**Kick-off: servo joint for small sample-handling arms**

Our customer runs laboratory handling cells, builds its own six-joint arms and pays for every repair. It wants a flat, cylindrical robot joint with motor, position sensing and drive in one body. We plan 1,500 a year.

**Work**
- Carry 1 kg at 100 mm, link included: 1 N m rated, 2.5 N m for a second.
- 900 rpm unloaded at 24 V; rated torque at 300 rpm without time limit.
- Bear 500 N in any direction at the output face, or a 12 N m tilting moment instead.
- No play, endless rotation, and free to turn by hand without power, for teaching.
- Absolute angle at switch-on, resolved to 0.01°.

**Room**
- At most 76 mm across, 38 mm between mounting faces, 420 g.

**Fits to existing links**
- Output: four M4 on a 25 mm circle, screws entering 4 mm; six M3 on 62 mm, entering 3 mm, one of them midway between two M4; a 12.7 mm spigot, 21 mm long.
- Rear: four M3 on a 30 mm square, entering 8 mm.
- Supply and RS485 bus arrive at the side on one eight-way, 1.5 mm pitch JST ZH plug: three ways plus, three minus, two bus, 1 A each.
- 24 V, rising to 28 V when arms brake; 72 W lasting, more for a second.
- Six joints share a bus; addresses are set without opening the body.

**Surroundings**
- Dry rooms at 25 °C. The rear link sheds heat like a 150 x 150 x 3 mm aluminium plate.

**Upkeep and money**
- A technician swaps failed electronics in 15 minutes at the bench, without soldering.
- Works cost €120; tooling €40,000 in all.

We mill, turn, grind, wind and assemble in house. Regular suppliers mould, cast, forge, stamp, bend, sinter, plate, heat-treat and populate circuit boards.

The designer's answer:

## What one joint has to carry

One kilogram at 100 mm asks 1 x 9.81 x 0.1 = 0.98 N m, so the rated 1 N m is a holding load that never rests. Acceleration draws on the 2.5 N m.

The side force is harder on the structure. At the output face, 500 N has a lever of about 34 mm to the rear face, which makes 17 N m there. The spigot also claims the middle of the joint for 21 mm of its height.

## Gears, or a large air gap

A planetary stage would shrink the motor. But its sun wheel has to go round the spigot's shaft, so its pitch diameter is at least 22 mm, and the ring can hardly exceed 62 mm. That gives 1 + 62/22 = 3.8 to 1. The motor still owes 0.66 N m at peak, its inertia feels 14 times larger to the hand, and tooth play and wear come with it. I drive the output directly.

An inner rotor would put the slots and yoke outside the gap. With 11.4 mm slots and a 1.7 mm yoke inside a 69 mm body, the gap radius falls to about 21 mm. An outer rotor has it at 31.4 mm. Torque grows roughly with the square of that radius, so the inner rotor gives less than half. The rotor becomes a cup round a fixed stator.

## Copper that a needle can reach

The stator has 24 teeth under 28 magnets, 62.5 mm across and 12.95 mm long, with a 0.3 mm air gap. Cogging repeats 168 times a turn, the least common multiple of 24 and 28. At 900 rpm the iron sees 14 x 15 = 210 Hz, which 0.35 mm electrical steel takes. The year needs 37 x 1,500 = 55,500 sheets, so a progressive die earns its place in the tooling budget.

Each tooth carries 92 turns of 0.3 mm wire, and each phase has four parallel paths, so they act as 23 turns. The layers step back as the slot narrows. The tightest lane between finished coils is 0.99 mm, and a 0.8 mm needle passes.

I estimate 0.21 N m for each ampere of phase amplitude. That gives:

- **Rated current:** 1/0.21 = 4.8 A. With 0.53 ohm a phase when warm, the loss is 1.5 x 4.8² x 0.53 = 18 W.
- **Peak current:** about 12.3 A warm, as the teeth saturate, with 120 W lost for a second.
- **Free speed:** 0.21 x 2/3 = 0.14 V s of back-voltage against 24/√3 = 13.9 V gives 99 rad/s, or 945 rpm at best. I expect 920.

Heat leaves through the bonded stator bore into the aluminium base, the cover and the link.

## Two bearings round the spigot

A crossed-roller ring would take all loads in one piece, but it costs several times as much as a pair of ball bearings, and €120 has no room for it. Two 6903 bearings, 17 x 30 x 7 mm, sit back to back with centres 10 mm apart. The shaft keeps a 2.1 mm wall round the 12.7 mm bore.

A side force of 500 N puts 500 x 20.9/10 = 1,045 N on the lower bearing. The tilting moment puts 12/0.010 = 1,200 N on each. The static rating is 2,550 N. I allow a quarter of it, 640 N, along the axis, which covers the 500 N there.

A ring nut clamps the inner rings and a 3 mm spacer against the rotor plate. A wave washer pushes the outer rings apart with 45 N while the upper ring's retaining compound cures. That removes the play.

## A thin plate that must not touch

The rotor plate carries the link on one side and the magnets on the other. It is aluminium 6061 with a 2.4 mm web, a 32 mm hub and a boss round each outer screw. The drum is steel, because it must carry flux; the aluminium plate keeps the mass down. The drum is bonded, since the warm aluminium plate grows more than steel and would stretch a pressed one.

Between drum and base I leave 0.6 mm. Tolerances and coatings may take that to about 0.46 mm, and I estimate that 12 N m closes it by 0.29 mm.

## Bar stock instead of castings

Die casting the base, cover and rotor plate needs three dies. At about €20,000 each they exceed the tooling budget alone, and the bearing seats would still be turned. So all three are turned and milled from 6061 and anodised black. The base carries the seats for both bearings and the stator, cut in one chucking so that they share an axis.

The rear M3 screws need 8 mm of depth in a 5 mm cover. Bosses reach 3 mm below the seam through 7.2 mm holes in the circuit board. Ribs lead their load to four M2 screws on a 45 mm square. A side force along the diagonal puts 500 x 28.9/63.6 = 227 N on the worst of these.

## Electronics that lift off

One 58 mm board lies on the seam. The angle sensor hangs 1 mm above a magnet in the shaft's closed end, so it needs no cable. The 18-bit chip resolves 360/2¹⁸ = 0.0014°. Six 60 V transistors face the cover through a soft pad.

Soldered motor leads would be cheaper, but they rule out a quick exchange. Five rigid pins stand in a block on the coils, and the board's sockets come down on them: three phases and two thermistor leads. No wire crosses the joint or flexes.

A four-way switch shows through a window in the rear face. Three sliders give eight addresses and the fourth sets the bus terminator.

## Building it and opening it again

The lower bearing and dowels go into the base, and the wound stack onto its tube. The rotor enters from below on a guide, since its magnets pull hard. Spacer, washer, upper bearing and nut follow from above. Then the board slides down its dowels onto the pins, takes two screws, and the cover closes it with four. The hot-surface signs go onto the drum last.

For repair, six screws free the board. The motor is bonded, so a burnt winding or worn bearing means a new motor section.

## Against the brief

- **Size:** met, 69 x 33.9 mm against 76 x 38 mm.
- **Mass:** met. Planned at 350 g; the parts add up to about 370 g, against 420 g.
- **Payload, rated and peak torque:** to be tested. I expect the winding at 90 °C and the housing at 68 °C on the stated link, which is hot for hand teaching. Held at the worst angle, though, one phase takes 4.8² x 0.53 = 12 W, twice its even share; its temperature must be worked out before release. Without that link, only about 0.6 N m can be held for good. Metal at 68 °C burns a hand that grips it, and the rear link is hardly cooler where it is bolted on. Four hot-surface signs therefore stand round the drum, one to each side, since it can stop at any angle. They are 14 mm high; the base's edge has room for only 7 mm. The manual makes teaching wait until a contact thermometer shows joint and link below 48 °C, where ISO 13732-1 puts the burn threshold for ten minutes' contact.
- **900 rpm:** to be tested; the margin is about 2 %.
- **1 N m at 300 rpm within 72 W:** to be tested; 31 W output, 18 W copper and about 5 W of other losses make 54 W. Without time limit it is missed on paper: the loss is 23 W against 19 W when holding, so the housing nears 25 + 43 x 23/19 = 77 °C, and the drive eases the current from 75 °C on the board. A longer stack, with fewer turns of thicker wire to keep the free speed, must cut the loss; 4.1 mm of height and about 50 g are free.
- **28 V:** met; the drive accepts 32 V.
- **500 N or 12 N m:** within the bearings' static rating. To be tested are the running gap and the retaining compound, which, but for the washer's 45 N, alone holds the upper bearing when the link pulls outward.
- **No play, endless, free by hand:** the first two are met. No gear resists the hand, but the cogging is to be tested. The price is that an unpowered arm drops, as there is no brake. It can strike a hand, but a brake would lock the joint just when it has to turn freely. So the manual also demands a guard that keeps hands away from the powered arm, and a rest under the arm before power is cut for teaching. Both are missed, and the model has neither. The guard's distance has to be worked out from the arm's reach and coasting path, the rest from its weight and poses, and the customer must supply these.
- **Absolute angle, 0.01°:** met for resolution; accuracy rests on calibration.
- **Link fits:** met, with M4 4 mm deep on 25 mm, M3 3 mm deep on 62 mm, rear M3 8 mm deep on a 30 mm square, and a 21.5 mm bore for the 21 mm spigot. The output threads are only one screw diameter deep, as the links dictate.
- **Plug and supply:** to be tested. The lasting 54 W draw 54/24 = 2.3 A, or 0.8 A on each of three contacts a pole. Peak torque draws about 5.2 A for a second, 1.7 A a contact, through the board's 3 A time-lag fuse. The contacts are rated 1 A, so JST must confirm that second; otherwise the customer has to be asked for a larger plug.
- **Six addresses:** met with eight, set before bolting up or through a hole in the link.
- **Dry rooms:** met; the openings are unsealed.
- **15-minute exchange:** to be tested. A new board must also be calibrated to the motor.
- **€120 and €40,000:** not costed; parts, hours and the die have to be priced first. Ball bearings, bar-machined housings and a single progressive die serve them.

design.py (build123d, millimetres) builds the pieces and their assembly, and ends with product, the parts list, where each made piece names the folder of its shop programs. Its other words: bodies: what moves as one, the first standing still; joins: how the copies of a body hold; joints: a tree, each at 0 in the pose drawn; flexible: thin and springy; cables: drawn only; order: each copy with the way it comes from, and how far; show: about six seconds of the product at work; stands: false if it is held, hung or bolted down; mounted: what a wall, door or bench holds; part_of: the larger machine; in_place: wound, tied or threaded where it sits; yearly: how many are made in a year; spec: the ratings, loads, sizes and flows of such a product; drives: what moves each axis; tools: tool points with their payload.

FILE: design.py
"""Direct-drive joint servo: outer-rotor motor, absolute encoder and RS485 drive in one body."""

import math

from build123d import *


# Body; heights are measured from the output face
BODY_D = 69
HEIGHT = 33.9
ROTOR_H = 20.9
RUNNING_GAP = 0.6  # keeps the drum off the base under the full tilting moment
COVER_H = 5
BASE_Z = ROTOR_H + RUNNING_GAP
SEAM_Z = HEIGHT - COVER_H
FLAT_Y = 32.5  # the connector flat, from the axis
LEDGE_Z = 23.2
EDGE = 0.3  # broken edges and small lead-ins
LEAD_IN = 0.5
SEAM_EDGE = 0.15

# Rear face: 4 x M3, 8 deep, on a 30 mm square
MOUNT_SQUARE = 30
MOUNT_DEPTH = 8
MOUNT_MOUTH = 4
SCREW_SQUARE = 45
SCREW_HOLE = 2.2
SCREW_SINK, SCREW_SINK_DEPTH = 4.2, 0.35  # a counterbore over the cone keeps the heads under the mounting face
WINDOW_W, WINDOW_L, WINDOW_Y, WINDOW_R = 5.5, 7, 8, 0.8

# Metric threads as (diameter, pitch)
M2, M3, M4 = (2, 0.4), (3, 0.5), (4, 0.7)
NUT_THREAD = (15, 0.5)

# Output face: 4 x M4 with 4 of full thread on 25, 6 x M3 with 3 of full thread on 62, pilot bore 12.7 H7
INNER_PCD, INNER_COUNT, INNER_DEPTH = 25, 4, 4
OUTER_PCD, OUTER_COUNT, OUTER_DEPTH = 62, 6, 3
TAP_LEAD = 1.5  # pitches that the tap goes past the full thread, and the drill past the tap; a screw that is too long jams there, off the floor
INNER_ANGLE = 45
MOUTH = 0.2  # chamfer of a tapped hole
PILOT_D, PILOT_DEPTH = 12.7, 21.5

# Bearings 6903, back to back. The ring nut clamps the inner rings and their spacer. The lower outer ring lies on the base's shoulder;
# a wave washer pushes the upper one away from it with 45 N, and the retaining compound cures with that preload set
BEARING_BORE, BEARING_D, BEARING_W = 17, 30, 7
INNER_RING_D, SHIELD_BORE = 21.2, 21.6
LOWER_BEARING_Z = 7.4
SEAT_D = 30.02  # 30 G7, for retaining compound
SHOULDER_BORE, SHOULDER_L = 26, 1.5
WASHER_D, WASHER_BORE, WASHER_T, WASHER_H, WASHER_WAVES = 29.6, 24.7, 0.4, 1.5, 3  # 2.6 high when free, 40 N a mm
LAND_D = 20.4  # bears on the inner rings
SPACER_BORE = 17.1
SPACER_L = SHOULDER_L + WASHER_H
SPACER_Z = LOWER_BEARING_Z + BEARING_W
WASHER_Z = SPACER_Z + SHOULDER_L
UPPER_BEARING_Z = SPACER_Z + SPACER_L
NUT_Z = UPPER_BEARING_Z + BEARING_W

# Stator: 24 teeth, 92 turns of 0.3 wire on each; the layers step back, so that a winding needle 0.8 wide passes between the coils to the slot's bottom
TEETH = 24
STATOR_D, STATOR_BORE, STATOR_FLAT = 62.5, 35, 16.5  # the flat clocks the stack and carries its torque
SHEET, SHEETS = 0.35, 37
STACK_Z = LOWER_BEARING_Z
STACK_H = SHEET * SHEETS
TOOTH_W, TOOTH_ROOT, TOOTH_NECK, TOOTH_TIP, SLOT_MOUTH = 2.9, 19.2, 30.3, 30.6, 2.4
SLOT_R, SLOT_LIP_R = 0.3, 0.2
COAT, COAT_BORE, COAT_D = 0.15, 37.4, 62  # epoxy
WIRE_D, WIRE_PITCH = 0.33, 0.35  # over the enamel, and as it is laid
BUNDLE_D = 0.8  # the four wires of a phase
LAYER_TURNS, COIL_TO = (30, 27, 21, 14), 30.05
LAYER_RISE = math.sqrt(WIRE_D ** 2 - (WIRE_PITCH / 2) ** 2)
COIL_FROM = COIL_TO - LAYER_TURNS[0] * WIRE_PITCH
COIL_THICK = len(LAYER_TURNS) * WIRE_PITCH
TOOTH_ANGLE = 360 / TEETH
COIL_TOP = STACK_Z + STACK_H + COAT + COIL_THICK
NTC_L, NTC_W, NTC_H, NTC_R, NTC_LAYER = 2.4, 1.8, 1, 20.9, 2

# Motor plug: five rigid pins in a block on the coils; the base's window locates the block, and the board's sockets come down on the pins
PLUG_X, PLUG_PITCH, PLUG_WAYS = 25, 4.5, 5
BLOCK_L, BLOCK_W, BLOCK_H, BLOCK_PLAY = 26, 5, 3, 0.1
PLUG_PIN_D, PLUG_PIN_L, PLUG_COLLAR_D, PLUG_COLLAR_H = 1.5, 6.1, 2.5, 0.4
PLUG_TAIL_D, PLUG_TAIL_L, BLOCK_HOLE = 1.58, 2.2, 1.5  # a knurled tail, which ends 0.8 over the coils
JACK_D, JACK_L, JACK_FLANGE_D, JACK_FLANGE_H, JACK_BORE, JACK_HOLE = 2.5, 2.8, 3.1, 0.4, 1.9, 2.6
PLUG_GRIP, JACK_GRIP_Z, JACK_GRIP_L = 0.04, 0.8, 0.8  # the contact's fingers
BLOCK_TOP = COIL_TOP + BLOCK_H

# Rotor: 28 poles, north and south in turn, air gap 0.3
POLES = 28
AIR_GAP, BOND_LINE = 0.3, 0.05
MAGNET_W, MAGNET_T, MAGNET_L, MAGNET_Z = 6, 1.5, 13.5, 7.1
MAGNET_R = STATOR_D / 2 + AIR_GAP
DRUM_BORE = 2 * (MAGNET_R + MAGNET_T + BOND_LINE)
DRUM_SEAT, DRUM_SEAT_L, DRUM_PLAY = 66.8, 4.5, 0.04  # bonded, since the warm plate would stretch a pressed drum
FLANGE_T, WEB_T, RIM_H, RIM_BOSS_D, HUB_D, HUB_H = 1, 2.4, 5.3, 6, 32, 6.9  # the web leads the outer holes' load to the hub
COMB_BORE, COMB_D, COMB_H, COMB_SLOT = 63.2, 65.2, 8, 6.1  # spaces the magnets
DRUM_L = ROTOR_H - FLANGE_T
SIGN_R, SIGN_CORNER_R, SIGN_T, SIGN_Z, SIGN_ANGLES = 10, 1, 0.1, 9, (45, 135, 225, 315)  # hot-surface triangles on the drum, 14 high

# Shaft and ring nut
HEAD_D, HEAD_RECESS, HEAD_Z, HEAD_SUNK = 19.2, 19.3, 1.5, 0.1  # the head lies under the output face, and its chamfer clears the recess's corner
HUB_BORE, SHAFT_PLAY, SHAFT_SEAT_Z = 17.2, 0.02, 6.3  # bonded and clamped, since a press fit would close the pilot bore
TAPER_L = 0.9  # leads the seat in
RELIEF_D, RELIEF_W = 14.2, 1.1
JOURNAL_D, JOURNAL_Z = 16.99, NUT_Z - RELIEF_W  # 17 g6
NUT_D, NUT_H, NUT_COLLAR = 22.6, 2.4, 0.4
NUT_PIN_D, NUT_PIN_PCD, NUT_PIN_DEPTH, NUT_PINS = 2, 18.8, 1.2, 4  # for a face-pin socket

# Encoder
CHIP_L, CHIP_W, CHIP_H, CHIP_SPAN, CHIP_PITCH = 5, 4.4, 1.1, 6.4, 0.65  # TSSOP-16
SENSOR_GAP = 1
DISC_D, DISC_H, DISC_POCKET = 6, 2.5, 6.1
SHAFT_L = SEAM_Z - CHIP_H - SENSOR_GAP

# Base and cover, inside
FLOOR_Z, RECESS_Z, RECESS_D = 23.9, 22.3, 62  # the coils' ends stand in the recess
ROOM_D, FRONT_WALL, CORNER_R = 66, 2, 3
TUBE_PLAY, STACK_STOP_D = 0.06, 37
UNDERCUT, UNDERCUT_W, UNDERCUT_RAMP = 0.2, 0.7, 0.45  # lets the stack reach its shoulder
LUG_R = 2.4
POST_PCD, POST_ANGLE = 53, 60
TAP_DEPTH, TAP_DRILLED = 4.8, 5.5
DOWEL_D, DOWEL_L, DOWEL_DEPTH, DOWEL_DRILLED = 2, 6, 3, 3.6
DOWEL_SLIP, DOWEL_REAMED, DOWEL_ROOM = 2.03, 3.4, 4
LEAD_WAY_X, LEAD_WAY_L, LEAD_WAY_R = 19, 21, 2
ROOF_T, BOSS_D, RIB_W, BOARD_PLAY = 1.4, 6, 6.4, 0.2
BOARD_ROOM_D = 58.6
SOCKET_OPENING_W, SOCKET_OPENING_H = 15.8, 4.2
TONGUE_OPENING_W = 17.2
SERVICE_OPENING_W, SERVICE_OPENING_H = 7.9, 3.1
TAB_OPENING_W, TAB_OPENING_H = 9.8, 1.5
LAMP_OPENING_W, LAMP_OPENING_H = 2.4, 1.9

# Drive board; its underside lies on the seam
BOARD_D, BOARD_T, BOARD_CORNER_R = 58, 1, 1
TONGUE_W, TONGUE_Y = 16.6, 32.8
BOSS_HOLE, BOARD_PIN_HOLE = 7.2, 2.1  # the bosses stay clear when the cover is lifted by one edge
BOARD_TOP = SEAM_Z + BOARD_T
SOCKET_W, SOCKET_L, SOCKET_H, SOCKET_FRONT = 15, 6, 3.7, 33.1  # JST ZH, 8 ways
SOCKET_PINS, SOCKET_PITCH, PIN_D = 8, 1.5, 0.5
SOCKET_MOUTH_W, SOCKET_MOUTH_H, SOCKET_DEPTH, SOCKET_PIN_Z, SOCKET_PIN_L, SOCKET_KEY = 12.6, 2.5, 3.5, 1.5, 3, 0.8
SERVICE_W, SERVICE_L, SERVICE_H, SERVICE_WALL = 7.4, 5.8, 1.9, 1.4  # Molex 53780, 3 ways
SERVICE_X, SERVICE_FRONT, SERVICE_PITCH = -2.6, 32.3, 1.25
LAMP_X, LAMP_Y = 5.2, 31.8
SWITCH_W, SWITCH_L, SWITCH_H, SWITCH_PITCH, SWITCH_WAYS = 4.5, 6.3, 1.55, 1.27, 4
SLIDER, SLIDER_TRAVEL = 0.7, 0.8
FET_SIZE, FET_H, FET_X, FET_PITCH, FETS = 3.3, 0.9, 11.3, 3.9, 6
PAD_W, PAD_L, PAD_T, PAD_R = 4, 23, 2, 0.5  # squeezed to 1.7
COVER_SCREW_HEAD, COVER_SCREW_RIM, COVER_SCREW_KEY = 4, 0.2, 1.3  # DIN 7991 M2
COVER_SCREW_L, BOARD_SCREW_L = 8, 5

UP = (Align.CENTER, Align.CENTER, Align.MIN)
DOWN = (Align.CENTER, Align.CENTER, Align.MAX)


def polar(r, degrees):
    return r * math.cos(math.radians(degrees)), r * math.sin(math.radians(degrees))


def mirrored(x, y):
    return [(x, y), (-x, y), (-x, -y), (x, -y)]


MOUNTS = mirrored(MOUNT_SQUARE / 2, MOUNT_SQUARE / 2)
SCREWS = mirrored(SCREW_SQUARE / 2, SCREW_SQUARE / 2)
POSTS = mirrored(*polar(POST_PCD / 2, POST_ANGLE))
POST_FEET = mirrored(*polar(ROOM_D / 2, POST_ANGLE))
LUG_ENDS, RIB_ENDS = mirrored(ROOM_D / 2, SCREW_SQUARE / 2), mirrored(*polar(BODY_D / 2, 45))
DOWELS, BOARD_SCREWS = POSTS[0::2], POSTS[1::2]
FET_YS = [(k - (FETS - 1) / 2) * FET_PITCH for k in range(FETS)]
PLUG_YS = [(k - (PLUG_WAYS - 1) / 2) * PLUG_PITCH for k in range(PLUG_WAYS)]
PLUG_PINS = [(PLUG_X, y) for y in PLUG_YS]


def tap_drill(thread):
    return thread[0] - thread[1]


def blind_depths(thread, full):
    """How deep tap and drill go for that length of full thread."""
    return full + TAP_LEAD * thread[1], full + 2 * TAP_LEAD * thread[1]


def rims(part, *places):
    """The circular edges at each (diameter, height)."""
    return [e for e in part.edges().filter_by(GeomType.CIRCLE)
            if any(abs(2 * e.radius - d) < 1e-3 and abs(e.arc_center.Z - z) < 1e-3 for d, z in places)]


def lug(corners, radius):
    """A polygon grown by a radius."""
    with BuildSketch(mode=Mode.PRIVATE) as s:
        with BuildLine():
            Polyline(*corners, close=True)
        make_face()
        offset(amount=radius)
    face = s.sketch.face()
    return face if face.normal_at().Z > 0 else -face


def room(lugs):
    """The pocket of base or cover: round, flat at the front, less its lugs, with corners that a cutter reaches."""
    with BuildSketch(mode=Mode.PRIVATE) as s:
        Circle(ROOM_D / 2)
        with Locations((0, FRONT_WALL - FLAT_Y)):
            Rectangle(BODY_D, BODY_D, align=(Align.CENTER, Align.MAX), mode=Mode.SUBTRACT)
        add(lugs, mode=Mode.SUBTRACT)
        offset(amount=-CORNER_R)
        offset(amount=CORNER_R)
    return s.sketch


def base_room():
    return room([lug(corners, LUG_R) for corners in zip(LUG_ENDS, POST_FEET, POSTS)])


def cover_room():
    """Ribs tie each mounting boss to its cover screw; two of them also take the dowels."""
    ribs = [lug([MOUNTS[k], RIB_ENDS[k], POST_FEET[k], POSTS[k]], RIB_W / 2) for k in (0, 2)]
    for k in (1, 3):
        with BuildSketch(mode=Mode.PRIVATE) as rib:
            SlotArc(Edge.make_line(MOUNTS[k], RIB_ENDS[k]), RIB_W)
        ribs.append(rib.sketch.face())
    return room(ribs)


def switch_window():
    with BuildSketch(mode=Mode.PRIVATE) as s:
        with Locations((0, WINDOW_Y)):
            RectangleRounded(WINDOW_W, WINDOW_L, WINDOW_R)
    return s.sketch


def plug_window():
    """Its round ends locate the terminal block; the leads rise on the block's inner side."""
    with BuildSketch(mode=Mode.PRIVATE) as s:
        with Locations((PLUG_X, 0)):
            SlotOverall(BLOCK_L + BLOCK_PLAY, BLOCK_W + BLOCK_PLAY, rotation=90)
        with Locations((LEAD_WAY_X, 0)):
            Rectangle(PLUG_X - LEAD_WAY_X, LEAD_WAY_L, align=(Align.MIN, Align.CENTER))
        fillet(s.vertices().group_by(Axis.X)[0], LEAD_WAY_R)
    return s.sketch


def plate_room():
    """The rotor plate's recess, less a boss round each outer hole."""
    with BuildSketch(mode=Mode.PRIVATE) as s:
        Circle(COMB_BORE / 2)
        with PolarLocations(OUTER_PCD / 2, OUTER_COUNT):
            Circle(RIM_BOSS_D / 2, mode=Mode.SUBTRACT)
        fillet([v for v in s.vertices() if abs(Vector(v).length - COMB_BORE / 2) < 1e-3], CORNER_R)
    return s.sketch


# Openings in the cover's front wall as (x, width, height over the seam)
COVER_OPENINGS = [(0, TONGUE_OPENING_W, BOARD_T + BOARD_PLAY), (SERVICE_X, TAB_OPENING_W, TAB_OPENING_H),
                  (SERVICE_X, SERVICE_OPENING_W, SERVICE_OPENING_H), (LAMP_X, LAMP_OPENING_W, LAMP_OPENING_H)]
OPENING_L = 8  # from the body's outline inward, past the wall


def make_cover():
    """z = 0 is the seam."""
    outline_room, window = cover_room(), switch_window()
    with BuildPart() as cover:
        Cylinder(BODY_D / 2, COVER_H, align=UP)
        chamfer(rims(cover, (BODY_D, 0)), SEAM_EDGE)
        with Locations((0, -FLAT_Y, 0)):
            Box(BODY_D, BODY_D, COVER_H, align=(Align.CENTER, Align.MAX, Align.MIN), mode=Mode.SUBTRACT)
        chamfer(cover.edges().group_by(Axis.Z)[-1], EDGE)
        extrude(outline_room, amount=COVER_H - ROOF_T, dir=(0, 0, 1), mode=Mode.SUBTRACT)
        Cylinder(BOARD_ROOM_D / 2, BOARD_T + BOARD_PLAY, align=UP, mode=Mode.SUBTRACT)
        for x, width, height in COVER_OPENINGS:
            with Locations((x, -BODY_D / 2, 0)):
                Box(width, OPENING_L, height, align=(Align.CENTER, Align.MIN, Align.MIN), mode=Mode.SUBTRACT)
        extrude(window, amount=COVER_H, dir=(0, 0, 1), mode=Mode.SUBTRACT)
        with Locations([(x, y, COVER_H) for x, y in MOUNTS]):
            Cylinder(BOSS_D / 2, MOUNT_DEPTH, align=DOWN)
        chamfer(rims(cover, (BOSS_D, COVER_H - MOUNT_DEPTH)), EDGE)
        with Locations([(x, y, COVER_H) for x, y in MOUNTS]):
            CounterSinkHole(M3[0] / 2, MOUNT_MOUTH / 2, counter_sink_angle=90)
        with Locations([(x, y, COVER_H) for x, y in SCREWS]):
            Cylinder(SCREW_SINK / 2, SCREW_SINK_DEPTH, align=DOWN, mode=Mode.SUBTRACT)
        with Locations([(x, y, COVER_H - SCREW_SINK_DEPTH) for x, y in SCREWS]):
            CounterSinkHole(SCREW_HOLE / 2, COVER_SCREW_HEAD / 2, counter_sink_angle=90)
        with Locations([(x, y, 0) for x, y in DOWELS]):
            Cylinder(DOWEL_SLIP / 2, DOWEL_ROOM, align=UP, mode=Mode.SUBTRACT)
        chamfer(rims(cover, (DOWEL_SLIP, BOARD_T + BOARD_PLAY)), EDGE)
    return cover.part


def make_base():
    """z = 0 is the seam; the bearing tube hangs below."""
    under, recess, floor, stop, end = (z - SEAM_Z for z in (BASE_Z, RECESS_Z, FLOOR_Z, STACK_Z + STACK_H, LOWER_BEARING_Z))
    tube_d = STATOR_BORE - TUBE_PLAY
    outline_room, window = base_room(), plug_window()
    with BuildPart() as base:
        Cylinder(BODY_D / 2, -under, align=DOWN)
        with Locations((0, 0, under)):
            Cylinder(RECESS_D / 2, recess - under, align=UP, mode=Mode.SUBTRACT)
        Cylinder(STACK_STOP_D / 2, -stop, align=DOWN)
        Cylinder(tube_d / 2 - UNDERCUT, -end, align=DOWN)
        with Locations((0, 0, end)):
            Cylinder(tube_d / 2, STACK_H - UNDERCUT_W, align=UP)
        with Locations((0, 0, stop - UNDERCUT_W)):
            Cone(tube_d / 2, tube_d / 2 - UNDERCUT, UNDERCUT_RAMP, align=UP)
        extrude(outline_room, amount=-floor, dir=(0, 0, -1), mode=Mode.SUBTRACT)
        Cylinder(SHOULDER_BORE / 2, -end, align=DOWN, mode=Mode.SUBTRACT)
        Cylinder(SEAT_D / 2, SEAM_Z - WASHER_Z, align=DOWN, mode=Mode.SUBTRACT)
        with Locations((0, 0, end)):
            Cylinder(SEAT_D / 2, BEARING_W, align=UP, mode=Mode.SUBTRACT)
        chamfer(rims(base, (BODY_D, 0), (BODY_D, under)), SEAM_EDGE)
        chamfer(rims(base, (SEAT_D, floor), (SEAT_D, end)), EDGE)
        chamfer(rims(base, (tube_d, end)), LEAD_IN)
        with Locations((TUBE_PLAY / 2 - STATOR_FLAT, 0, stop)):
            Box(STATOR_BORE, STATOR_BORE, stop - end, align=(Align.MAX, Align.CENTER, Align.MAX), mode=Mode.SUBTRACT)
        chamfer(base.edges().filter_by(Axis.Y).sort_by(Axis.Z)[0], LEAD_IN)  # leads the stack onto the flat
        with Locations((0, -FLAT_Y, 0)):
            Box(BODY_D, BODY_D, SEAM_Z - LEDGE_Z, align=(Align.CENTER, Align.MAX, Align.MAX), mode=Mode.SUBTRACT)
        with Locations((0, -BODY_D / 2, 0)):
            Box(SOCKET_OPENING_W, OPENING_L, SOCKET_OPENING_H, align=(Align.CENTER, Align.MIN, Align.MAX), mode=Mode.SUBTRACT)
        extrude(window, amount=-under, dir=(0, 0, -1), mode=Mode.SUBTRACT)
        window_rim = Pos(0, 0, recess) * window.wire()
        chamfer([e for e in base.edges() if window_rim.distance_to(e @ 0.5) < 1e-3], EDGE)
        with Locations(SCREWS + BOARD_SCREWS):
            Cylinder(tap_drill(M2) / 2, TAP_DRILLED, align=DOWN, mode=Mode.SUBTRACT)
            CounterSinkHole(M2[0] / 2, M2[0] / 2 + MOUTH, depth=TAP_DEPTH, counter_sink_angle=90)
        with Locations(DOWELS):
            CounterSinkHole(DOWEL_D / 2, DOWEL_D / 2 + EDGE, depth=DOWEL_DRILLED, counter_sink_angle=90)
    return base.part


def make_rotor_plate():
    """z = 0 is the output face."""
    spigot_d, recess = DRUM_SEAT - DRUM_PLAY, Pos(0, 0, WEB_T) * plate_room()
    with BuildPart() as plate:
        Cylinder(BODY_D / 2, FLANGE_T, align=UP)
        Cylinder(spigot_d / 2, RIM_H, align=UP)
        Cylinder(COMB_D / 2, COMB_H, align=UP)
        with Locations((0, 0, RIM_H)):
            Cylinder(COMB_BORE / 2, COMB_H, align=UP, mode=Mode.SUBTRACT)
        extrude(recess, amount=COMB_H, dir=(0, 0, 1), mode=Mode.SUBTRACT)
        Cylinder(HUB_D / 2, HUB_H, align=UP)
        Cylinder(LAND_D / 2, LOWER_BEARING_Z, align=UP)
        Hole(HUB_BORE / 2)
        Cylinder(HEAD_RECESS / 2, HEAD_Z, align=UP, mode=Mode.SUBTRACT)
        chamfer(rims(plate, (BODY_D, 0)), LEAD_IN)
        chamfer(rims(plate, (spigot_d, RIM_H), (HUB_BORE, HEAD_Z)), EDGE)
        with BuildSketch(Plane.XY.offset(MAGNET_Z)):
            with PolarLocations(COMB_BORE / 2, POLES):
                Rectangle(COMB_SLOT, COMB_SLOT)
        extrude(amount=COMB_H - MAGNET_Z, mode=Mode.SUBTRACT)
        for thread, pcd, count, angle, tapped, drilled in OUTPUT_HOLES:
            with Locations(Plane.XY.rotated((180, 0, 0))):
                with PolarLocations(pcd / 2, count, angle):
                    Cylinder(tap_drill(thread) / 2, drilled, align=DOWN, mode=Mode.SUBTRACT)
                    CounterSinkHole(thread[0] / 2, thread[0] / 2 + MOUTH, depth=tapped, counter_sink_angle=90)
    return plate.part


OUTPUT_HOLES = [(M4, INNER_PCD, INNER_COUNT, INNER_ANGLE, *blind_depths(M4, INNER_DEPTH)), (M3, OUTER_PCD, OUTER_COUNT, 0, *blind_depths(M3, OUTER_DEPTH))]


def make_drum():
    """The rotor's flux return; z = 0 is the end that stands on the plate's flange."""
    with BuildPart() as drum:
        Cylinder(BODY_D / 2, DRUM_L, align=UP)
        Hole(DRUM_BORE / 2)
        Cylinder(DRUM_SEAT / 2, DRUM_SEAT_L, align=UP, mode=Mode.SUBTRACT)
        chamfer(rims(drum, (BODY_D, DRUM_L), (DRUM_BORE, DRUM_L), (DRUM_SEAT, 0)), EDGE)
    return drum.part


def make_shaft():
    """z = 0 is the output face."""
    seat_d = HUB_BORE - SHAFT_PLAY
    with BuildPart() as shaft:
        with Locations((0, 0, HEAD_SUNK)):
            for d, z in ((HEAD_D, HEAD_Z), (seat_d, SHAFT_SEAT_Z), (JOURNAL_D, JOURNAL_Z), (RELIEF_D, SHAFT_L)):
                Cylinder(d / 2, z - HEAD_SUNK, align=UP)
        with Locations((0, 0, SHAFT_SEAT_Z)):
            Cone(seat_d / 2, JOURNAL_D / 2, TAPER_L, align=UP)
        with Locations((0, 0, SHAFT_L)):
            Cylinder(NUT_THREAD[0] / 2, SHAFT_L - NUT_Z, align=DOWN)
            Cylinder(DISC_POCKET / 2, DISC_H, align=DOWN, mode=Mode.SUBTRACT)
        Cylinder(PILOT_D / 2, PILOT_DEPTH, align=UP, mode=Mode.SUBTRACT)
        chamfer(rims(shaft, (PILOT_D, HEAD_SUNK), (JOURNAL_D, JOURNAL_Z)), LEAD_IN)
        chamfer(rims(shaft, (HEAD_D, HEAD_Z), (NUT_THREAD[0], SHAFT_L), (DISC_POCKET, SHAFT_L)), EDGE)
    return shaft.part


def make_spacer():
    """Longer than the base's shoulder by the wave washer's working height; 0.1 of error changes the preload by 4 N."""
    with BuildPart() as spacer:
        Cylinder(LAND_D / 2, SPACER_L, align=UP)
        Hole(SPACER_BORE / 2)
        chamfer(rims(spacer, (SPACER_BORE, 0), (SPACER_BORE, SPACER_L)), EDGE)
    return spacer.part


def make_ring_nut():
    """z = 0 bears on the upper inner ring."""
    with BuildPart() as nut:
        Cylinder(LAND_D / 2, NUT_H, align=UP)
        with Locations((0, 0, NUT_COLLAR)):
            Cylinder(NUT_D / 2, NUT_H - NUT_COLLAR, align=UP)
        Hole(NUT_THREAD[0] / 2)
        chamfer(rims(nut, (NUT_D, NUT_H), (NUT_D, NUT_COLLAR), (NUT_THREAD[0], 0)), EDGE)
        with Locations((0, 0, NUT_H)):
            with PolarLocations(NUT_PIN_PCD / 2, NUT_PINS):
                Hole(NUT_PIN_D / 2, NUT_PIN_DEPTH)
    return nut.part


def slot_corners():
    """One stator slot about +x, as (x, y, corner radius)."""
    flank = [Vector(u, -TOOTH_W / 2).rotate(Axis.Z, TOOTH_ANGLE / 2) for u in (TOOTH_ROOT, TOOTH_NECK)]
    half = [(p.X, p.Y, SLOT_R) for p in flank] + [(TOOTH_TIP, SLOT_MOUTH / 2, SLOT_LIP_R), (STATOR_D / 2 + LEAD_IN, SLOT_MOUTH / 2, SLOT_LIP_R)]
    return [(x, -y, r) for x, y, r in half] + half[::-1]


def stator_slot(lining=0):
    with BuildSketch(mode=Mode.PRIVATE) as s:
        Polygon(*[(x, y) for x, y, _ in slot_corners()], align=None)
        for x, y, r in slot_corners():
            fillet(s.vertices().sort_by_distance((x, y, 0))[0], r)
        if lining:
            offset(amount=-lining)
    return s.sketch


def lamination_face():
    slot = stator_slot()
    with BuildSketch(mode=Mode.PRIVATE) as bore:
        Circle(STATOR_BORE / 2)
        with Locations((-STATOR_FLAT, 0)):
            Rectangle(STATOR_BORE, STATOR_BORE, align=(Align.MAX, Align.CENTER), mode=Mode.SUBTRACT)
    with BuildSketch(mode=Mode.PRIVATE) as s:
        Circle(STATOR_D / 2)
        add(bore.sketch, mode=Mode.SUBTRACT)
        with PolarLocations(0, TEETH):
            add(slot, mode=Mode.SUBTRACT)
    return s.sketch


def make_lamination():
    face = lamination_face()
    with BuildPart() as lamination:
        extrude(face, amount=SHEET, dir=(0, 0, 1))
    return lamination.part


def make_slot_insulation():
    """Epoxy fused on the slots and on both ends of the stack; z = 0 is the stack's underside."""
    iron, lined = lamination_face(), stator_slot(COAT)
    with BuildPart() as coat:
        with BuildSketch(Plane.XY.offset(-COAT)):
            Circle(COAT_D / 2)
            Circle(COAT_BORE / 2, mode=Mode.SUBTRACT)
            with PolarLocations(0, TEETH):
                add(lined, mode=Mode.SUBTRACT)
        extrude(amount=STACK_H + 2 * COAT)
        extrude(iron, amount=STACK_H, dir=(0, 0, 1), mode=Mode.SUBTRACT)
    return coat.part


def make_coil():
    """Wound about +x; each layer begins further out. The turns nest in the slot and cross on the stack's ends."""
    wide, high = TOOTH_W + 2 * COAT, STACK_H + 2 * COAT
    with BuildPart() as coil:
        for layer, turns in enumerate(LAYER_TURNS):
            flank, end = WIRE_D + layer * LAYER_RISE, (layer + 1) * WIRE_PITCH
            with BuildSketch(Plane.YZ.offset(COIL_TO - COIL_FROM)):
                RectangleRounded(wide + 2 * flank, high + 2 * end, flank)
                Rectangle(wide, high, mode=Mode.SUBTRACT)
            extrude(amount=-turns * WIRE_PITCH)
    return coil.part


def make_terminal_block():
    """z = 0 lies on the coils."""
    with BuildPart() as block:
        with BuildSketch():
            SlotOverall(BLOCK_L, BLOCK_W, rotation=90)
        extrude(amount=BLOCK_H)
        chamfer(block.edges().group_by(Axis.Z)[-1], LEAD_IN)
        with Locations([(0, y, BLOCK_H) for y in PLUG_YS]):
            CounterSinkHole(BLOCK_HOLE / 2, BLOCK_HOLE / 2 + MOUTH, counter_sink_angle=90)
    return block.part


def make_rotor_magnet():
    """x = 0 is the middle of the pole face."""
    with BuildPart() as magnet:
        with BuildSketch():
            with Locations((-MAGNET_R, 0)):
                Circle(MAGNET_R + MAGNET_T)
                Circle(MAGNET_R, mode=Mode.SUBTRACT)
            Rectangle(MAGNET_W, MAGNET_W, mode=Mode.INTERSECT)
        extrude(amount=MAGNET_L)
    return magnet.part


def board_face():
    with BuildSketch(mode=Mode.PRIVATE) as s:
        Circle(BOARD_D / 2)
        Rectangle(TONGUE_W, TONGUE_Y, align=(Align.CENTER, Align.MAX))
        fillet([v for v in s.vertices() if abs(abs(v.X) - TONGUE_W / 2) < 1e-3 and v.Y > 1 - TONGUE_Y], BOARD_CORNER_R)
    return s.sketch


BOARD_HOLES = [(BOSS_HOLE, MOUNTS), (SCREW_HOLE, BOARD_SCREWS), (BOARD_PIN_HOLE, DOWELS)]


def make_drive_board():
    face = board_face()
    with BuildPart() as board:
        extrude(face, amount=BOARD_T, dir=(0, 0, 1))
        for d, places in BOARD_HOLES + [(JACK_HOLE, PLUG_PINS)]:
            with Locations(places):
                Hole(d / 2)
    return board.part


def make_thermal_pad():
    with BuildPart() as pad:
        with BuildSketch():
            RectangleRounded(PAD_W, PAD_L, PAD_R)
        extrude(amount=PAD_T)
    return pad.part


# Bought parts

def make_inner_ring():
    with BuildPart() as ring:
        Cylinder(INNER_RING_D / 2, BEARING_W, align=UP)
        Hole(BEARING_BORE / 2)
    return ring.part


def make_outer_ring():
    """With its balls and shields."""
    with BuildPart() as ring:
        Cylinder(BEARING_D / 2, BEARING_W, align=UP)
        Hole(SHIELD_BORE / 2)
        chamfer(rims(ring, (BEARING_D, 0), (BEARING_D, BEARING_W)), EDGE)
    return ring.part


def washer_wave(d):
    swing = (WASHER_H - WASHER_T) / 2
    return Edge.make_spline([(*polar(d / 2, a), swing + swing * math.cos(math.radians(WASHER_WAVES * a))) for a in range(0, 360, 10)], periodic=True)


def make_wave_washer():
    """At its working height; the lower crests lie on z = 0."""
    with BuildPart() as washer:
        underside = Face.make_surface_from_curves(washer_wave(WASHER_BORE), washer_wave(WASHER_D))
        extrude(underside, amount=WASHER_T, dir=(0, 0, 1))
    return washer.part


def make_encoder_magnet():
    with BuildPart() as disc:
        Cylinder(DISC_D / 2, DISC_H, align=UP)
        chamfer(disc.edges().filter_by(GeomType.CIRCLE), SEAM_EDGE)
    return disc.part


def make_encoder_chip():
    """Hangs from z = 0, the board's underside."""
    with BuildPart() as chip:
        Box(CHIP_W, CHIP_L, CHIP_H, align=DOWN)
        with GridLocations(0, CHIP_PITCH, 1, 8):
            Box(CHIP_SPAN, 0.25, 0.2, align=DOWN)
    return chip.part


def make_transistor():
    with BuildPart() as fet:
        Box(FET_SIZE, FET_SIZE, FET_H, align=UP)
    return fet.part


def make_thermistor():
    with BuildPart() as bead:
        Box(NTC_L, NTC_W, NTC_H, align=UP)
        fillet(bead.edges().group_by(Axis.Z)[-1], EDGE)
    return bead.part


def make_main_socket():
    """Hangs from z = 0; its mouth is at y = 0 and faces -y."""
    front = (Align.CENTER, Align.MIN, Align.CENTER)
    with BuildPart() as socket:
        Box(SOCKET_W, SOCKET_L, SOCKET_H, align=(Align.CENTER, Align.MIN, Align.MAX))
        with Locations((0, 0, -SOCKET_H / 2)):
            Box(SOCKET_MOUTH_W, SOCKET_DEPTH, SOCKET_MOUTH_H, align=front, mode=Mode.SUBTRACT)
        with Locations((0, 0, -SOCKET_H / 2 - LEAD_IN)):  # key ways for the plug's ribs
            Box(SOCKET_MOUTH_W + 2 * LEAD_IN, SOCKET_DEPTH, SOCKET_KEY, align=front, mode=Mode.SUBTRACT)
    return socket.part


def make_socket_pin():
    with BuildPart() as pin:
        Cylinder(PIN_D / 2, SOCKET_PIN_L, align=UP)
        chamfer(pin.edges().sort_by(Axis.Z)[-1], SEAM_EDGE)
    return pin.part


def make_service_socket():
    """Open on top between two cheeks; its mouth is at y = 0 and faces -y."""
    front = (Align.CENTER, Align.MIN, Align.MIN)
    with BuildPart() as socket:
        Box(SERVICE_W, SERVICE_L, SERVICE_H, align=front)
        Box(SERVICE_W - 2 * SERVICE_WALL, SERVICE_L - SERVICE_WALL, SERVICE_H, align=front, mode=Mode.SUBTRACT)
        with GridLocations(SERVICE_W, 0, 2, 1):  # solder tabs
            Box(SERVICE_WALL, 3, 0.25, align=front)
        with Locations([(k * SERVICE_PITCH, SERVICE_L / 2, SERVICE_H / 3) for k in (-1, 0, 1)]):  # blades
            Box(0.25, SERVICE_L / 2, 0.6, align=front)
    return socket.part


def make_address_switch():
    with BuildPart() as switch:
        Box(SWITCH_W, SWITCH_L, SWITCH_H, align=UP)
        with GridLocations(0, SWITCH_PITCH, 1, SWITCH_WAYS):
            Box(SWITCH_W + 2.2, 0.4, 0.2, align=UP)
        with Locations((0, 0, SWITCH_H)):
            with GridLocations(0, SWITCH_PITCH, 1, SWITCH_WAYS):
                Box(SLIDER + SLIDER_TRAVEL, SLIDER, SLIDER, align=DOWN, mode=Mode.SUBTRACT)
    return switch.part


def make_slider():
    with BuildPart() as slider:
        Box(SLIDER, SLIDER, SLIDER, align=DOWN)
    return slider.part


def make_status_lamp():
    """Size 0603."""
    with BuildPart() as lamp:
        Box(1.6, 0.8, 0.25, align=UP)
        Box(1.1, 0.8, 0.6, align=UP)
    return lamp.part


def make_motor_socket():
    """Takes one pin from below; its flange lies under z = 0, the board's underside."""
    with BuildPart() as socket:
        Cylinder(JACK_FLANGE_D / 2, JACK_FLANGE_H, align=DOWN)
        Cylinder(JACK_D / 2, JACK_L, align=UP)
        Hole(JACK_BORE / 2)
        chamfer(rims(socket, (JACK_BORE, -JACK_FLANGE_H)), EDGE)
        with Locations((0, 0, JACK_GRIP_Z)):
            Cylinder(JACK_BORE / 2, JACK_GRIP_L, align=UP)
        Hole((PLUG_PIN_D - PLUG_GRIP) / 2)
        chamfer(rims(socket, (PLUG_PIN_D - PLUG_GRIP, JACK_GRIP_Z)), MOUTH)
    return socket.part


def make_motor_pin():
    """z = 0 bears on the terminal block; the lead is hooked round the pin and soldered above the collar."""
    with BuildPart() as pin:
        Cylinder(PLUG_PIN_D / 2, PLUG_PIN_L, align=UP)
        Cylinder(PLUG_COLLAR_D / 2, PLUG_COLLAR_H, align=UP)
        Cylinder(PLUG_TAIL_D / 2, PLUG_TAIL_L, align=DOWN)
        chamfer(rims(pin, (PLUG_PIN_D, PLUG_PIN_L), (PLUG_TAIL_D, -PLUG_TAIL_L)), EDGE)
    return pin.part


def make_warning_sign():
    """Bent round the drum about +x; z = 0 is the triangle's centre."""
    with BuildPart() as sign:
        with BuildSketch(Plane.YZ) as outline:
            Polygon(*[polar(SIGN_R, a) for a in (90, 210, 330)], align=None)
            fillet(outline.vertices(), SIGN_CORNER_R)
        extrude(amount=BODY_D)
        Cylinder(BODY_D / 2 + SIGN_T, BODY_D, mode=Mode.INTERSECT)
        Cylinder(BODY_D / 2, BODY_D, mode=Mode.SUBTRACT)
    return sign.part


def make_dowel():
    with BuildPart() as dowel:
        Cylinder(DOWEL_D / 2, DOWEL_L, align=UP)
        chamfer(dowel.edges().filter_by(GeomType.CIRCLE), MOUTH)
    return dowel.part


def make_cover_screw():
    """DIN 7991 M2; z = 0 is the head's top."""
    with BuildPart() as screw:
        Cylinder(COVER_SCREW_HEAD / 2, COVER_SCREW_RIM, align=DOWN)
        with Locations((0, 0, -COVER_SCREW_RIM)):
            Cone(M2[0] / 2, COVER_SCREW_HEAD / 2, (COVER_SCREW_HEAD - M2[0]) / 2, align=DOWN)
        Cylinder(M2[0] / 2, COVER_SCREW_L, align=DOWN)
        chamfer(screw.edges().sort_by(Axis.Z)[0], MOUTH)
        with BuildSketch():
            RegularPolygon(COVER_SCREW_KEY / 2, 6, major_radius=False)
        extrude(amount=-0.9, mode=Mode.SUBTRACT)
    return screw.part


def make_board_screw():
    """ISO 7045 M2; z = 0 bears on the board."""
    with BuildPart() as screw:
        Cylinder(2, 1.6, align=UP)
        fillet(screw.edges().sort_by(Axis.Z)[-1], 0.85)
        Cylinder(M2[0] / 2, BOARD_SCREW_L, align=DOWN)
        chamfer(screw.edges().sort_by(Axis.Z)[0], MOUTH)
        with Locations((0, 0, 1.6)):
            for turn in (0, 90):
                Box(2, 0.45, 1, rotation=(0, 0, turn), align=DOWN, mode=Mode.SUBTRACT)
    return screw.part


def tooth_angle(k):
    """Tooth k, counted from the first one past +x."""
    return (k + 0.5) * TOOTH_ANGLE


def coil_end(k, lift=0):
    """A point on the upper end of coil k, near the tooth's root."""
    return [*polar(NTC_R, tooth_angle(k)), STACK_Z + STACK_H + COAT + NTC_LAYER * WIRE_PITCH + lift]

if __name__ == "__main__":
    lamination, coil, rotor_magnet = make_lamination(), make_coil(), make_rotor_magnet()
    inner_ring, outer_ring, dowel = make_inner_ring(), make_outer_ring(), make_dowel()
    transistor, socket_pin, slider = make_transistor(), make_socket_pin(), make_slider()
    cover_screw, board_screw = make_cover_screw(), make_board_screw()
    motor_pin, motor_socket = make_motor_pin(), make_motor_socket()
    warning_sign = make_warning_sign()
    pole_places = [Rot(0, 0, k * 360 / POLES) * Pos(MAGNET_R, 0, MAGNET_Z) for k in range(POLES)]
    bearing_places = [Pos(0, 0, z) for z in (LOWER_BEARING_Z, UPPER_BEARING_Z)]
    pin_places = Pos(0, SOCKET_DEPTH - SOCKET_FRONT, SEAM_Z - SOCKET_PIN_Z) * Rot(90, 0, 0) * GridLocations(SOCKET_PITCH, 0, SOCKET_PINS, 1).locations
    slider_places = Pos(-SLIDER_TRAVEL / 2, WINDOW_Y, BOARD_TOP + SWITCH_H) * GridLocations(0, SWITCH_PITCH, 1, SWITCH_WAYS).locations
    assembly = Compound(children=[
        Pos(0, 0, SEAM_Z) * make_base(),  # Base-1
        Pos(0, 0, SEAM_Z) * make_cover(),  # Cover-1
        *[Pos(0, 0, STACK_Z + k * SHEET) * lamination for k in range(SHEETS)],  # Lamination
        Pos(0, 0, STACK_Z) * make_slot_insulation(),  # Slot insulation-1
        *[Rot(0, 0, tooth_angle(k)) * Pos(COIL_FROM, 0, STACK_Z + STACK_H / 2) * coil for k in range(TEETH)],  # Stator coil
        Pos(*coil_end(0)) * Rot(0, 0, tooth_angle(0)) * make_thermistor(),  # Thermistor-1
        Pos(PLUG_X, 0, COIL_TOP) * make_terminal_block(),  # Terminal block-1
        *[Pos(x, y, BLOCK_TOP) * motor_pin for x, y in PLUG_PINS],  # Motor pin
        *[place * outer_ring for place in bearing_places],  # Bearing outer ring
        *[place * inner_ring for place in bearing_places],  # Bearing inner ring
        Pos(0, 0, WASHER_Z) * make_wave_washer(),  # Wave washer-1
        Pos(0, 0, 0) * make_rotor_plate(),  # Rotor plate-1
        Pos(0, 0, FLANGE_T) * make_drum(),  # Rotor drum-1
        *[Rot(0, 0, a) * Pos(0, 0, SIGN_Z) * warning_sign for a in SIGN_ANGLES],  # Warning sign
        *[place * rotor_magnet for place in pole_places[0::2]],  # Rotor magnet north
        *[place * rotor_magnet for place in pole_places[1::2]],  # Rotor magnet south
        Pos(0, 0, 0) * make_shaft(),  # Shaft-1
        Pos(0, 0, SPACER_Z) * make_spacer(),  # Bearing spacer-1
        Pos(0, 0, NUT_Z) * make_ring_nut(),  # Ring nut-1
        Pos(0, 0, SHAFT_L - DISC_H) * make_encoder_magnet(),  # Encoder magnet-1
        *[Pos(x, y, SEAM_Z - DOWEL_DEPTH) * dowel for x, y in DOWELS],  # Dowel
        Pos(0, 0, SEAM_Z) * make_drive_board(),  # Drive board-1
        Pos(0, 0, SEAM_Z) * make_encoder_chip(),  # Encoder chip-1
        *[Pos(FET_X, y, BOARD_TOP) * transistor for y in FET_YS],  # Transistor
        Pos(0, -SOCKET_FRONT, SEAM_Z) * make_main_socket(),  # Main socket-1
        *[place * socket_pin for place in pin_places],  # Main socket pin
        Pos(SERVICE_X, -SERVICE_FRONT, BOARD_TOP) * make_service_socket(),  # Service socket-1
        Pos(0, WINDOW_Y, BOARD_TOP) * make_address_switch(),  # Address switch-1
        *[place * slider for place in slider_places],  # Switch slider
        Pos(LAMP_X, -LAMP_Y, BOARD_TOP) * make_status_lamp(),  # Status lamp-1
        *[Pos(x, y, SEAM_Z) * motor_socket for x, y in PLUG_PINS],  # Motor socket
        Pos(FET_X, 0, HEIGHT - ROOF_T - PAD_T) * make_thermal_pad(),  # Thermal pad-1
        *[Pos(x, y, BOARD_TOP) * board_screw for x, y in BOARD_SCREWS],  # Board screw
        *[Pos(x, y, HEIGHT - SCREW_SINK_DEPTH + COVER_SCREW_RIM) * cover_screw for x, y in SCREWS],  # Cover screw
    ])


def copies(name, count):
    return [f"{name}-{k + 1}" for k in range(count)]


def bearing(k):
    return [f"Bearing outer ring-{k}", f"Bearing inner ring-{k}"]


LAMINATIONS, COILS = copies("Lamination", SHEETS), copies("Stator coil", TEETH)
NORTHS, SOUTHS = copies("Rotor magnet north", POLES // 2), copies("Rotor magnet south", POLES // 2)
MAGNETS = NORTHS + SOUTHS
TRANSISTORS = copies("Transistor", FETS)
SIGNS = copies("Warning sign", len(SIGN_ANGLES))
MOTOR_PINS, MOTOR_SOCKETS = copies("Motor pin", PLUG_WAYS), copies("Motor socket", PLUG_WAYS)
ON_TOP = TRANSISTORS + ["Service socket-1", "Status lamp-1"]
ABOVE, BELOW = [0, 0, 1], [0, 0, -1]

# Winding: each phase's teeth from its pin to the star point, the sense of each coil (1: anticlockwise as the magnets see it), and its way in the plug.
# A phase is four wires in parallel, joined only at the pin and the star point; each leaves the bundle to wind one pair of neighbouring teeth.
# At 210 electrical degrees a tooth the phases lie at 105, 345 and 225 degrees, each with a winding factor of 0.966
PHASES = [((-3, -2, 3, 4, 9, 10, 15, 16), (1, -1, -1, 1, 1, -1, -1, 1), 1),
          ((-1, 0, 5, 6, 11, 12, 17, 18), (-1, 1, 1, -1, -1, 1, 1, -1), 2),
          ((1, 2, 7, 8, 13, 14, 19, 20), (1, -1, -1, 1, 1, -1, -1, 1), 5)]
STAR_POINT = [teeth[-1] for teeth, _, _ in PHASES]
SENSOR_WAYS = (3, 4)

# Leads: the winding's own three ends and the thermistor's two rise beside the terminal block to its pins; they are soldered and varnished with the stack, and never move
SENSOR_LEAD_D, LEAD_BEND_R, CROSSOVER_R = 0.5, 2.6, 18.3
LEAD_Z = BLOCK_TOP + PLUG_COLLAR_H + BUNDLE_D


def lead(way, d, finish, *start):
    """start: the lead's first places, each with its heading."""
    pin = [PLUG_X - PLUG_PIN_D / 2, PLUG_YS[way - 1], LEAD_Z]
    return {"d": d, "finish": finish, "through": [["stator", place, heading] for place, heading in (*start, (pin, [1, 0, 0]))]}


def phase_lead(k, way):
    start, y = coil_end(k, BUNDLE_D / 2), PLUG_YS[way - 1]
    if start[0] > LEAD_WAY_X:  # close to the window's edge it leans away from it
        return lead(way, BUNDLE_D, "copper", (start, ABOVE if start[0] > LEAD_WAY_X + BUNDLE_D else [1, 0, 1]))
    rise = [PLUG_X - PLUG_PIN_D / 2 - LEAD_BEND_R, y, FLOOR_Z - EDGE]  # from under the base's floor it runs on to the window first
    return lead(way, BUNDLE_D, "copper", (start, [1, 1.5, 0]), (rise, [0.3, 0, 1]))


def thermistor_lead(way):
    x, y, z = coil_end(0, NTC_H)
    return lead(way, SENSOR_LEAD_D, "white rubber", ([x, y + (way - sum(SENSOR_WAYS) / 2) * NTC_W / 2, z], ABOVE))


def crossover(k0, k1, level):
    """A phase's bundle from one coil on to the next, laid under the yoke."""
    sense = math.copysign(1, k1 - k0)
    steps = 2 * abs(k1 - k0)

    def point(k, r, z, outward):
        along, radial = Vector(*polar(sense, tooth_angle(k) + 90)), Vector(*polar(outward, tooth_angle(k)))
        return ["stator", [*polar(r, tooth_angle(k)), z], list(along + radial)]
    z_coil = STACK_Z - COAT - BUNDLE_D / 2
    middle = [point(k0 + sense * j / 2, CROSSOVER_R, z_coil - level * BUNDLE_D, 0) for j in range(1, steps, 2)]
    return {"d": BUNDLE_D, "finish": "copper", "through": [point(k0, COIL_FROM, z_coil, -0.8), *middle, point(k1, COIL_FROM, z_coil, 0.8)]}


product = {
    "name": "Direct-drive robot joint servo, 69 mm, RS485",
    "yearly": 1500,
    "pieces": {
        "Base": {"folder": "base", "material": "aluminium 6061-T6", "finish": "black anodised",
                 "threads": [{"male": False, "d": M2[0], "pitch": M2[1], "from": [x, y, 0], "to": [x, y, -TAP_DEPTH]} for x, y in SCREWS + BOARD_SCREWS]},
        "Cover": {"folder": "cover", "material": "aluminium 6061-T6", "finish": "black anodised"},
        "Rotor plate": {"folder": "rotor_plate", "material": "aluminium 6061-T6", "finish": "black anodised"},
        "Rotor drum": {"folder": "rotor_drum", "material": "mild steel S235", "finish": "black paint"},
        "Shaft": {"folder": "shaft", "material": "aluminium 7075-T6", "finish": "aluminium",
                  "threads": [{"male": True, "d": NUT_THREAD[0], "pitch": NUT_THREAD[1], "from": [0, 0, SHAFT_L], "to": [0, 0, JOURNAL_Z + RELIEF_W]}]},
        "Bearing spacer": {"folder": "bearing_spacer", "material": "aluminium 7075-T6", "finish": "aluminium"},
        "Ring nut": {"folder": "ring_nut", "material": "brass C360", "finish": "brass",
                     "threads": [{"male": False, "d": NUT_THREAD[0], "pitch": NUT_THREAD[1], "from": [0, 0, 0], "to": [0, 0, NUT_H]}]},
        "Lamination": {"folder": "lamination", "material": "electrical steel M270-35A", "finish": "steel"},
        "Drive board": {"folder": "drive_board", "material": "FR4", "finish": "black plastic"},
        "Thermal pad": {"folder": "thermal_pad", "material": "silicone", "finish": "#7d9fc4 rubber"},
        "Terminal block": {"folder": "terminal_block", "material": "phenolic laminate", "finish": "#6b4a2b plastic"},
        # Powder and wire are bought; the maker coats and winds the stack itself
        "Slot insulation": {"bought": "epoxy resin insulating powder, class F, fused on 0.15 thick", "material": "epoxy resin", "finish": "#2f8f5b plastic", "grams": 2.5},
        "Stator coil": {"bought": f"enamelled copper wire 0.3, class H, {sum(LAYER_TURNS)} turns", "material": "copper", "finish": "copper", "grams": 2.1},
        "Thermistor": {"bought": "NTC thermistor 10k, epoxy bead", "finish": "black plastic", "grams": 0.01},
        "Rotor magnet north": {"bought": "neodymium arc magnet N45SH 6 x 1.5 x 13.5, nickel plated, north on the hollow face",
                               "material": "neodymium", "finish": "nickel", "grams": 0.91},
        "Rotor magnet south": {"bought": "neodymium arc magnet N45SH 6 x 1.5 x 13.5, nickel plated, south on the hollow face",
                               "material": "neodymium", "finish": "nickel", "grams": 0.91},
        "Bearing outer ring": {"bought": "BEARING 6903", "grams": 11.5},
        "Bearing inner ring": {"bought": "BEARING 6903", "grams": 5.5},
        "Wave washer": {"bought": "wave spring washer for bearing 6200, 29.6 x 24.7 x 0.4, 45 N", "material": "spring steel", "finish": "bright steel",
                        "grams": 0.66, "flexible": True},
        "Encoder magnet": {"bought": "MAGNET 6x2.5"},  # magnetised across its diameter
        "Encoder chip": {"bought": "MT6825 magnetic angle encoder, 18 bit absolute, TSSOP-16", "finish": "black plastic", "grams": 0.06},
        "Transistor": {"bought": "CSD18543Q3A MOSFET 60 V, 35 A cooled, 12 A in free air, SON 3.3 x 3.3", "finish": "black plastic", "grams": 0.03},
        "Main socket": {"bought": "JST S8B-ZR-SM4A-TF socket, 8 ways, 50 V 1 A a way", "finish": "#e6dcc0 plastic", "grams": 0.35},
        "Main socket pin": {"bought": "JST S8B-ZR-SM4A-TF socket, 8 ways, 50 V 1 A a way", "finish": "tin", "grams": 0.005},
        "Service socket": {"bought": "Molex 53780-0370 socket, 3 ways", "finish": "#e6dcc0 plastic", "grams": 0.1},
        "Address switch": {"bought": "Omron A6H-4102 DIP switch, 4 ways, tape sealed", "finish": "#8a6a2c plastic", "grams": 0.09},
        "Switch slider": {"bought": "Omron A6H-4102 DIP switch, 4 ways, tape sealed", "finish": "#ffb81e plastic", "grams": 0.001},
        "Status lamp": {"bought": "chip LED 0603, green, 2 V 5 mA", "finish": "#b9c4b0 plastic", "grams": 0.002},
        "Motor socket": {"bought": "pin receptacle for 1.5 pins, six-finger contact, gold plated, 15 A", "material": "brass", "finish": "gold", "grams": 0.07},
        "Motor pin": {"bought": "terminal pin 1.5 with collar and knurled tail, gold plated, 15 A", "material": "brass", "finish": "gold", "grams": 0.14},
        "Warning sign": {"bought": "hot-surface label ISO 7010 W017, self-adhesive polyester film", "finish": "#ffcc00 plastic", "grams": 0.02},
        "Dowel": {"bought": f"ISO2338 {DOWEL_D}x{DOWEL_L}"},
        "Board screw": {"bought": f"ISO7045 M2x{BOARD_SCREW_L}"},
        "Cover screw": {"bought": f"DIN 7991 countersunk socket screw M2x{COVER_SCREW_L}", "material": "steel", "finish": "blackened steel", "grams": 0.2,
                        "threads": [{"male": True, "d": M2[0], "pitch": M2[1], "from": [0, 0, -1.2], "to": [0, 0, -COVER_SCREW_L]}]},
    },
    "bodies": {
        "stator": ["Base-1"],
        "rotor": ["Rotor plate-1", "Rotor drum-1", "Shaft-1", "Bearing spacer-1", "Ring nut-1", "Encoder magnet-1", *copies("Bearing inner ring", 2), *MAGNETS, *SIGNS],
    },
    "joins": [
        *[[a, b, "glue"] for a, b in zip(LAMINATIONS, LAMINATIONS[1:])],
        *[[sheet, "Base-1", "glue"] for sheet in LAMINATIONS[2:-2]],  # the end sheets stand over the lead-in and the undercut
        *[["Slot insulation-1", sheet, "glue"] for sheet in (LAMINATIONS[0], LAMINATIONS[-1])],  # fused to every sheet
        *[[coil_name, "Slot insulation-1", "glue"] for coil_name in COILS],  # wound tight and varnished, with the crossovers and the leads' ends
        ["Thermistor-1", "Stator coil-1", "glue"],
        *[["Terminal block-1", COILS[k], "glue"] for k in (-2, -1, 0, 1)],  # bedded in elastic adhesive, in a jig that takes the stack's flat
        *[[pin, "Terminal block-1", "press"] for pin in MOTOR_PINS],
        *[[ring, "Base-1", "glue"] for ring in copies("Bearing outer ring", 2)],  # the upper one with a slow compound, which lets it slide until the nut is tight
        ["Shaft-1", "Rotor plate-1", "glue"],
        ["Rotor drum-1", "Rotor plate-1", "glue"],
        ["Ring nut-1", "Shaft-1", "glue"],  # tightened to 4 N m; it and the six M2 screws take a thread locker that hand tools undo
        *[[magnet, "Rotor drum-1", "glue"] for magnet in MAGNETS],
        ["Encoder magnet-1", "Shaft-1", "glue"],
        *[[sign, "Rotor drum-1", "glue"] for sign in SIGNS],
        *[[pin, "Base-1", "press"] for pin in copies("Dowel", 2)],
        *[[part, "Drive board-1", "solder"] for part in ON_TOP + MOTOR_SOCKETS + ["Address switch-1", "Encoder chip-1", "Main socket-1"]],
        *[[pin, socket, "press"] for pin, socket in zip(MOTOR_PINS, MOTOR_SOCKETS)],  # gripped by the contact's fingers
        ["Thermal pad-1", "Cover-1", "glue"],
    ],
    "joints": [{"name": "output", "type": "hinge", "on": "stator", "moves": "rotor", "at": [0, 0, 0], "axis": [0, 0, 1]}],
    # 0.21 N m for each ampere of phase amplitude (0.20 at the peak, as the teeth saturate); 0.42 ohm a phase at 20 C, 0.53 at 90 C; 920 rpm without load at 24 V
    # Rated: 4.8 A, which leave 18 W in the winding at 90 C.  Peak, at standstill for a second: 12 A and 90 W cold, 12.3 A and 120 W at 90 C
    # The rating is continuous in air of 25 C with the rear face on metal of 3 K/W (aluminium 150 x 150 x 3): housing 68 C, winding 90 C.
    # With no heat sink it holds 0.6 N m for good. The drive warns and eases the current from 100 C in the winding or 75 C on the board, and cuts it at 110 C
    "drives": [{"joint": "output", "by": [LAMINATIONS[SHEETS // 2], NORTHS[0]], "rated": 1, "peak": 2.5, "speed": 5400, "brake": False}],
    "tools": [{"on": "Rotor plate-1", "at": [100, 0, 0], "payload_kg": 1}],  # at the end of the host's link, whose own weight counts in it; held level it asks 0.98 N m
    # Rails:  VBUS 24 V (7.4 to 32), 3 A, from the host through three 1 A ways a pole of the main socket, a 3 A time-lag fuse and a surge clamp
    #         6 V, 0.6 A, from the step-down converter, for the gate driver;  3.3 V, 0.15 A, from the regulator, for the logic
    # Motor:  three half bridges (60 V, 35 A on their thermal pad), motor pins 1, 2 and 5 (15 A each), three ends of four 0.3 wires each; the drive stops at 12.5 A
    # Winding thermistor:  processor input, motor pins 3 and 4, its own two leads
    # Encoder:  on the board, 3.3 V, SPI; no cable.  RS485:  main socket ways A and B, through an SM712 clamp.  Set-up port:  service socket
    # VBUS gives 0.8 A to hold the rated torque and 2.4 A to run it at 330 rpm for good; 3 A take it to 470 rpm for some seconds.
    # The second of peak torque draws 3.9 A (cold) to 5.2 A (90 C). The drive holds VBUS to 2.4 A rms over any 10 s, 80 % of what socket and fuse bear for good.
    # Braking energy goes back to the host's supply
    # No brake, fan or enable input: the host's stop button cuts VBUS
    "cables": [
        *[phase_lead(teeth[0], way) for teeth, _, way in PHASES],
        *[crossover(a, b, level) for level, (teeth, _, _) in enumerate(PHASES) for a, b in zip(teeth, teeth[1:])],
        *[crossover(a, b, 0) for a, b in zip(STAR_POINT, STAR_POINT[1:])],
        *[thermistor_lead(way) for way in SENSOR_WAYS],
    ],
    "order": [
        {"group": "plug", "steps": [{"put": ["Terminal block-1"]}, {"put": MOTOR_PINS, "from": ABOVE, "travel": 5}]},
        {"group": "stack", "steps": [
            {"put": [LAMINATIONS[0]]},
            *[{"put": [sheet], "from": ABOVE, "travel": 5} for sheet in LAMINATIONS[1:]],
            {"put": ["Slot insulation-1"], "in_place": "poured"},  # powder, fused on the hot stack
            *[{"put": [coil_name], "in_place": "wound"} for coil_name in COILS],
            {"put": ["Thermistor-1"], "from": ABOVE, "travel": 5},
            {"put": ["@plug"], "from": ABOVE, "travel": 5}]},
        {"group": "bell", "steps": [
            {"put": ["Rotor plate-1"]},
            {"put": ["Shaft-1"], "from": BELOW, "travel": 30},
            {"put": ["Rotor drum-1"], "from": ABOVE, "travel": 30},
            {"put": NORTHS, "from": ABOVE, "travel": 25},  # in every second seat of the comb
            {"put": SOUTHS, "from": ABOVE, "travel": 25},
            {"put": ["Encoder magnet-1"], "from": ABOVE, "travel": 5}]},
        {"group": "drive", "steps": [
            {"put": ["Drive board-1"]},
            {"put": ["Encoder chip-1", *MOTOR_SOCKETS], "from": BELOW, "travel": 5},
            {"put": ["Main socket-1", *copies("Main socket pin", SOCKET_PINS)], "from": BELOW, "travel": 5},
            {"put": ON_TOP, "from": ABOVE, "travel": 5},
            {"put": ["Address switch-1", *copies("Switch slider", SWITCH_WAYS)], "from": ABOVE, "travel": 5}]},
        {"group": "lid", "steps": [{"put": ["Cover-1"]}, {"put": ["Thermal pad-1"], "from": BELOW, "travel": 10}]},
        {"put": ["Base-1"]},
        {"put": bearing(1), "from": BELOW, "travel": 10},
        {"put": copies("Dowel", 2), "from": ABOVE, "travel": 6},
        {"put": ["@stack"], "from": BELOW, "travel": 20},
        {"put": ["@bell"], "from": BELOW, "travel": 30},
        {"put": ["Bearing spacer-1", "Wave washer-1"], "from": ABOVE, "travel": 16},
        {"put": bearing(2), "from": ABOVE, "travel": 15},
        {"put": ["Ring nut-1"], "from": ABOVE, "travel": 12},
        {"put": ["@drive"], "from": ABOVE, "travel": 10},  # the dowels take the board before its sockets meet the motor pins
        {"put": copies("Board screw", 2), "from": ABOVE, "travel": 10},
        {"put": ["@lid"], "from": ABOVE, "travel": 10},
        {"put": copies("Cover screw", 4), "from": ABOVE, "travel": 10},
        *[{"put": [sign], "from": [*polar(1, a), 0], "travel": 10} for sign, a in zip(SIGNS, SIGN_ANGLES)],
    ],
    "show": [
        {"light": True, "seconds": 0.5},
        {"move": {"output": 90}, "seconds": 1},
        {"move": {"output": -180}, "seconds": 1.5},
        {"move": {"output": 0}, "seconds": 1},
        {"move": {"output": 720}, "seconds": 2, "steady": True},
    ],
    "stands": False,
    "mounted": ["Cover-1"],
    "part_of": "robot arm",
    "spec": {
        "size": [BODY_D, BODY_D, HEIGHT],
        "grams": 350,
        "volts": 24, "watts": 72,
        "mates": [["Cover-1", f"holes {MOUNT_SQUARE}"], ["Rotor plate-1", f"PCD {INNER_PCD}"], ["Rotor plate-1", f"PCD {OUTER_PCD}"]],
        "loads": [{"joint": "output", "newton_metres": 2.5}, *[{"on": "Rotor plate-1", "newtons": 500, "way": way} for way in ([1, 0, 0], ABOVE, BELOW)]],
    },
}
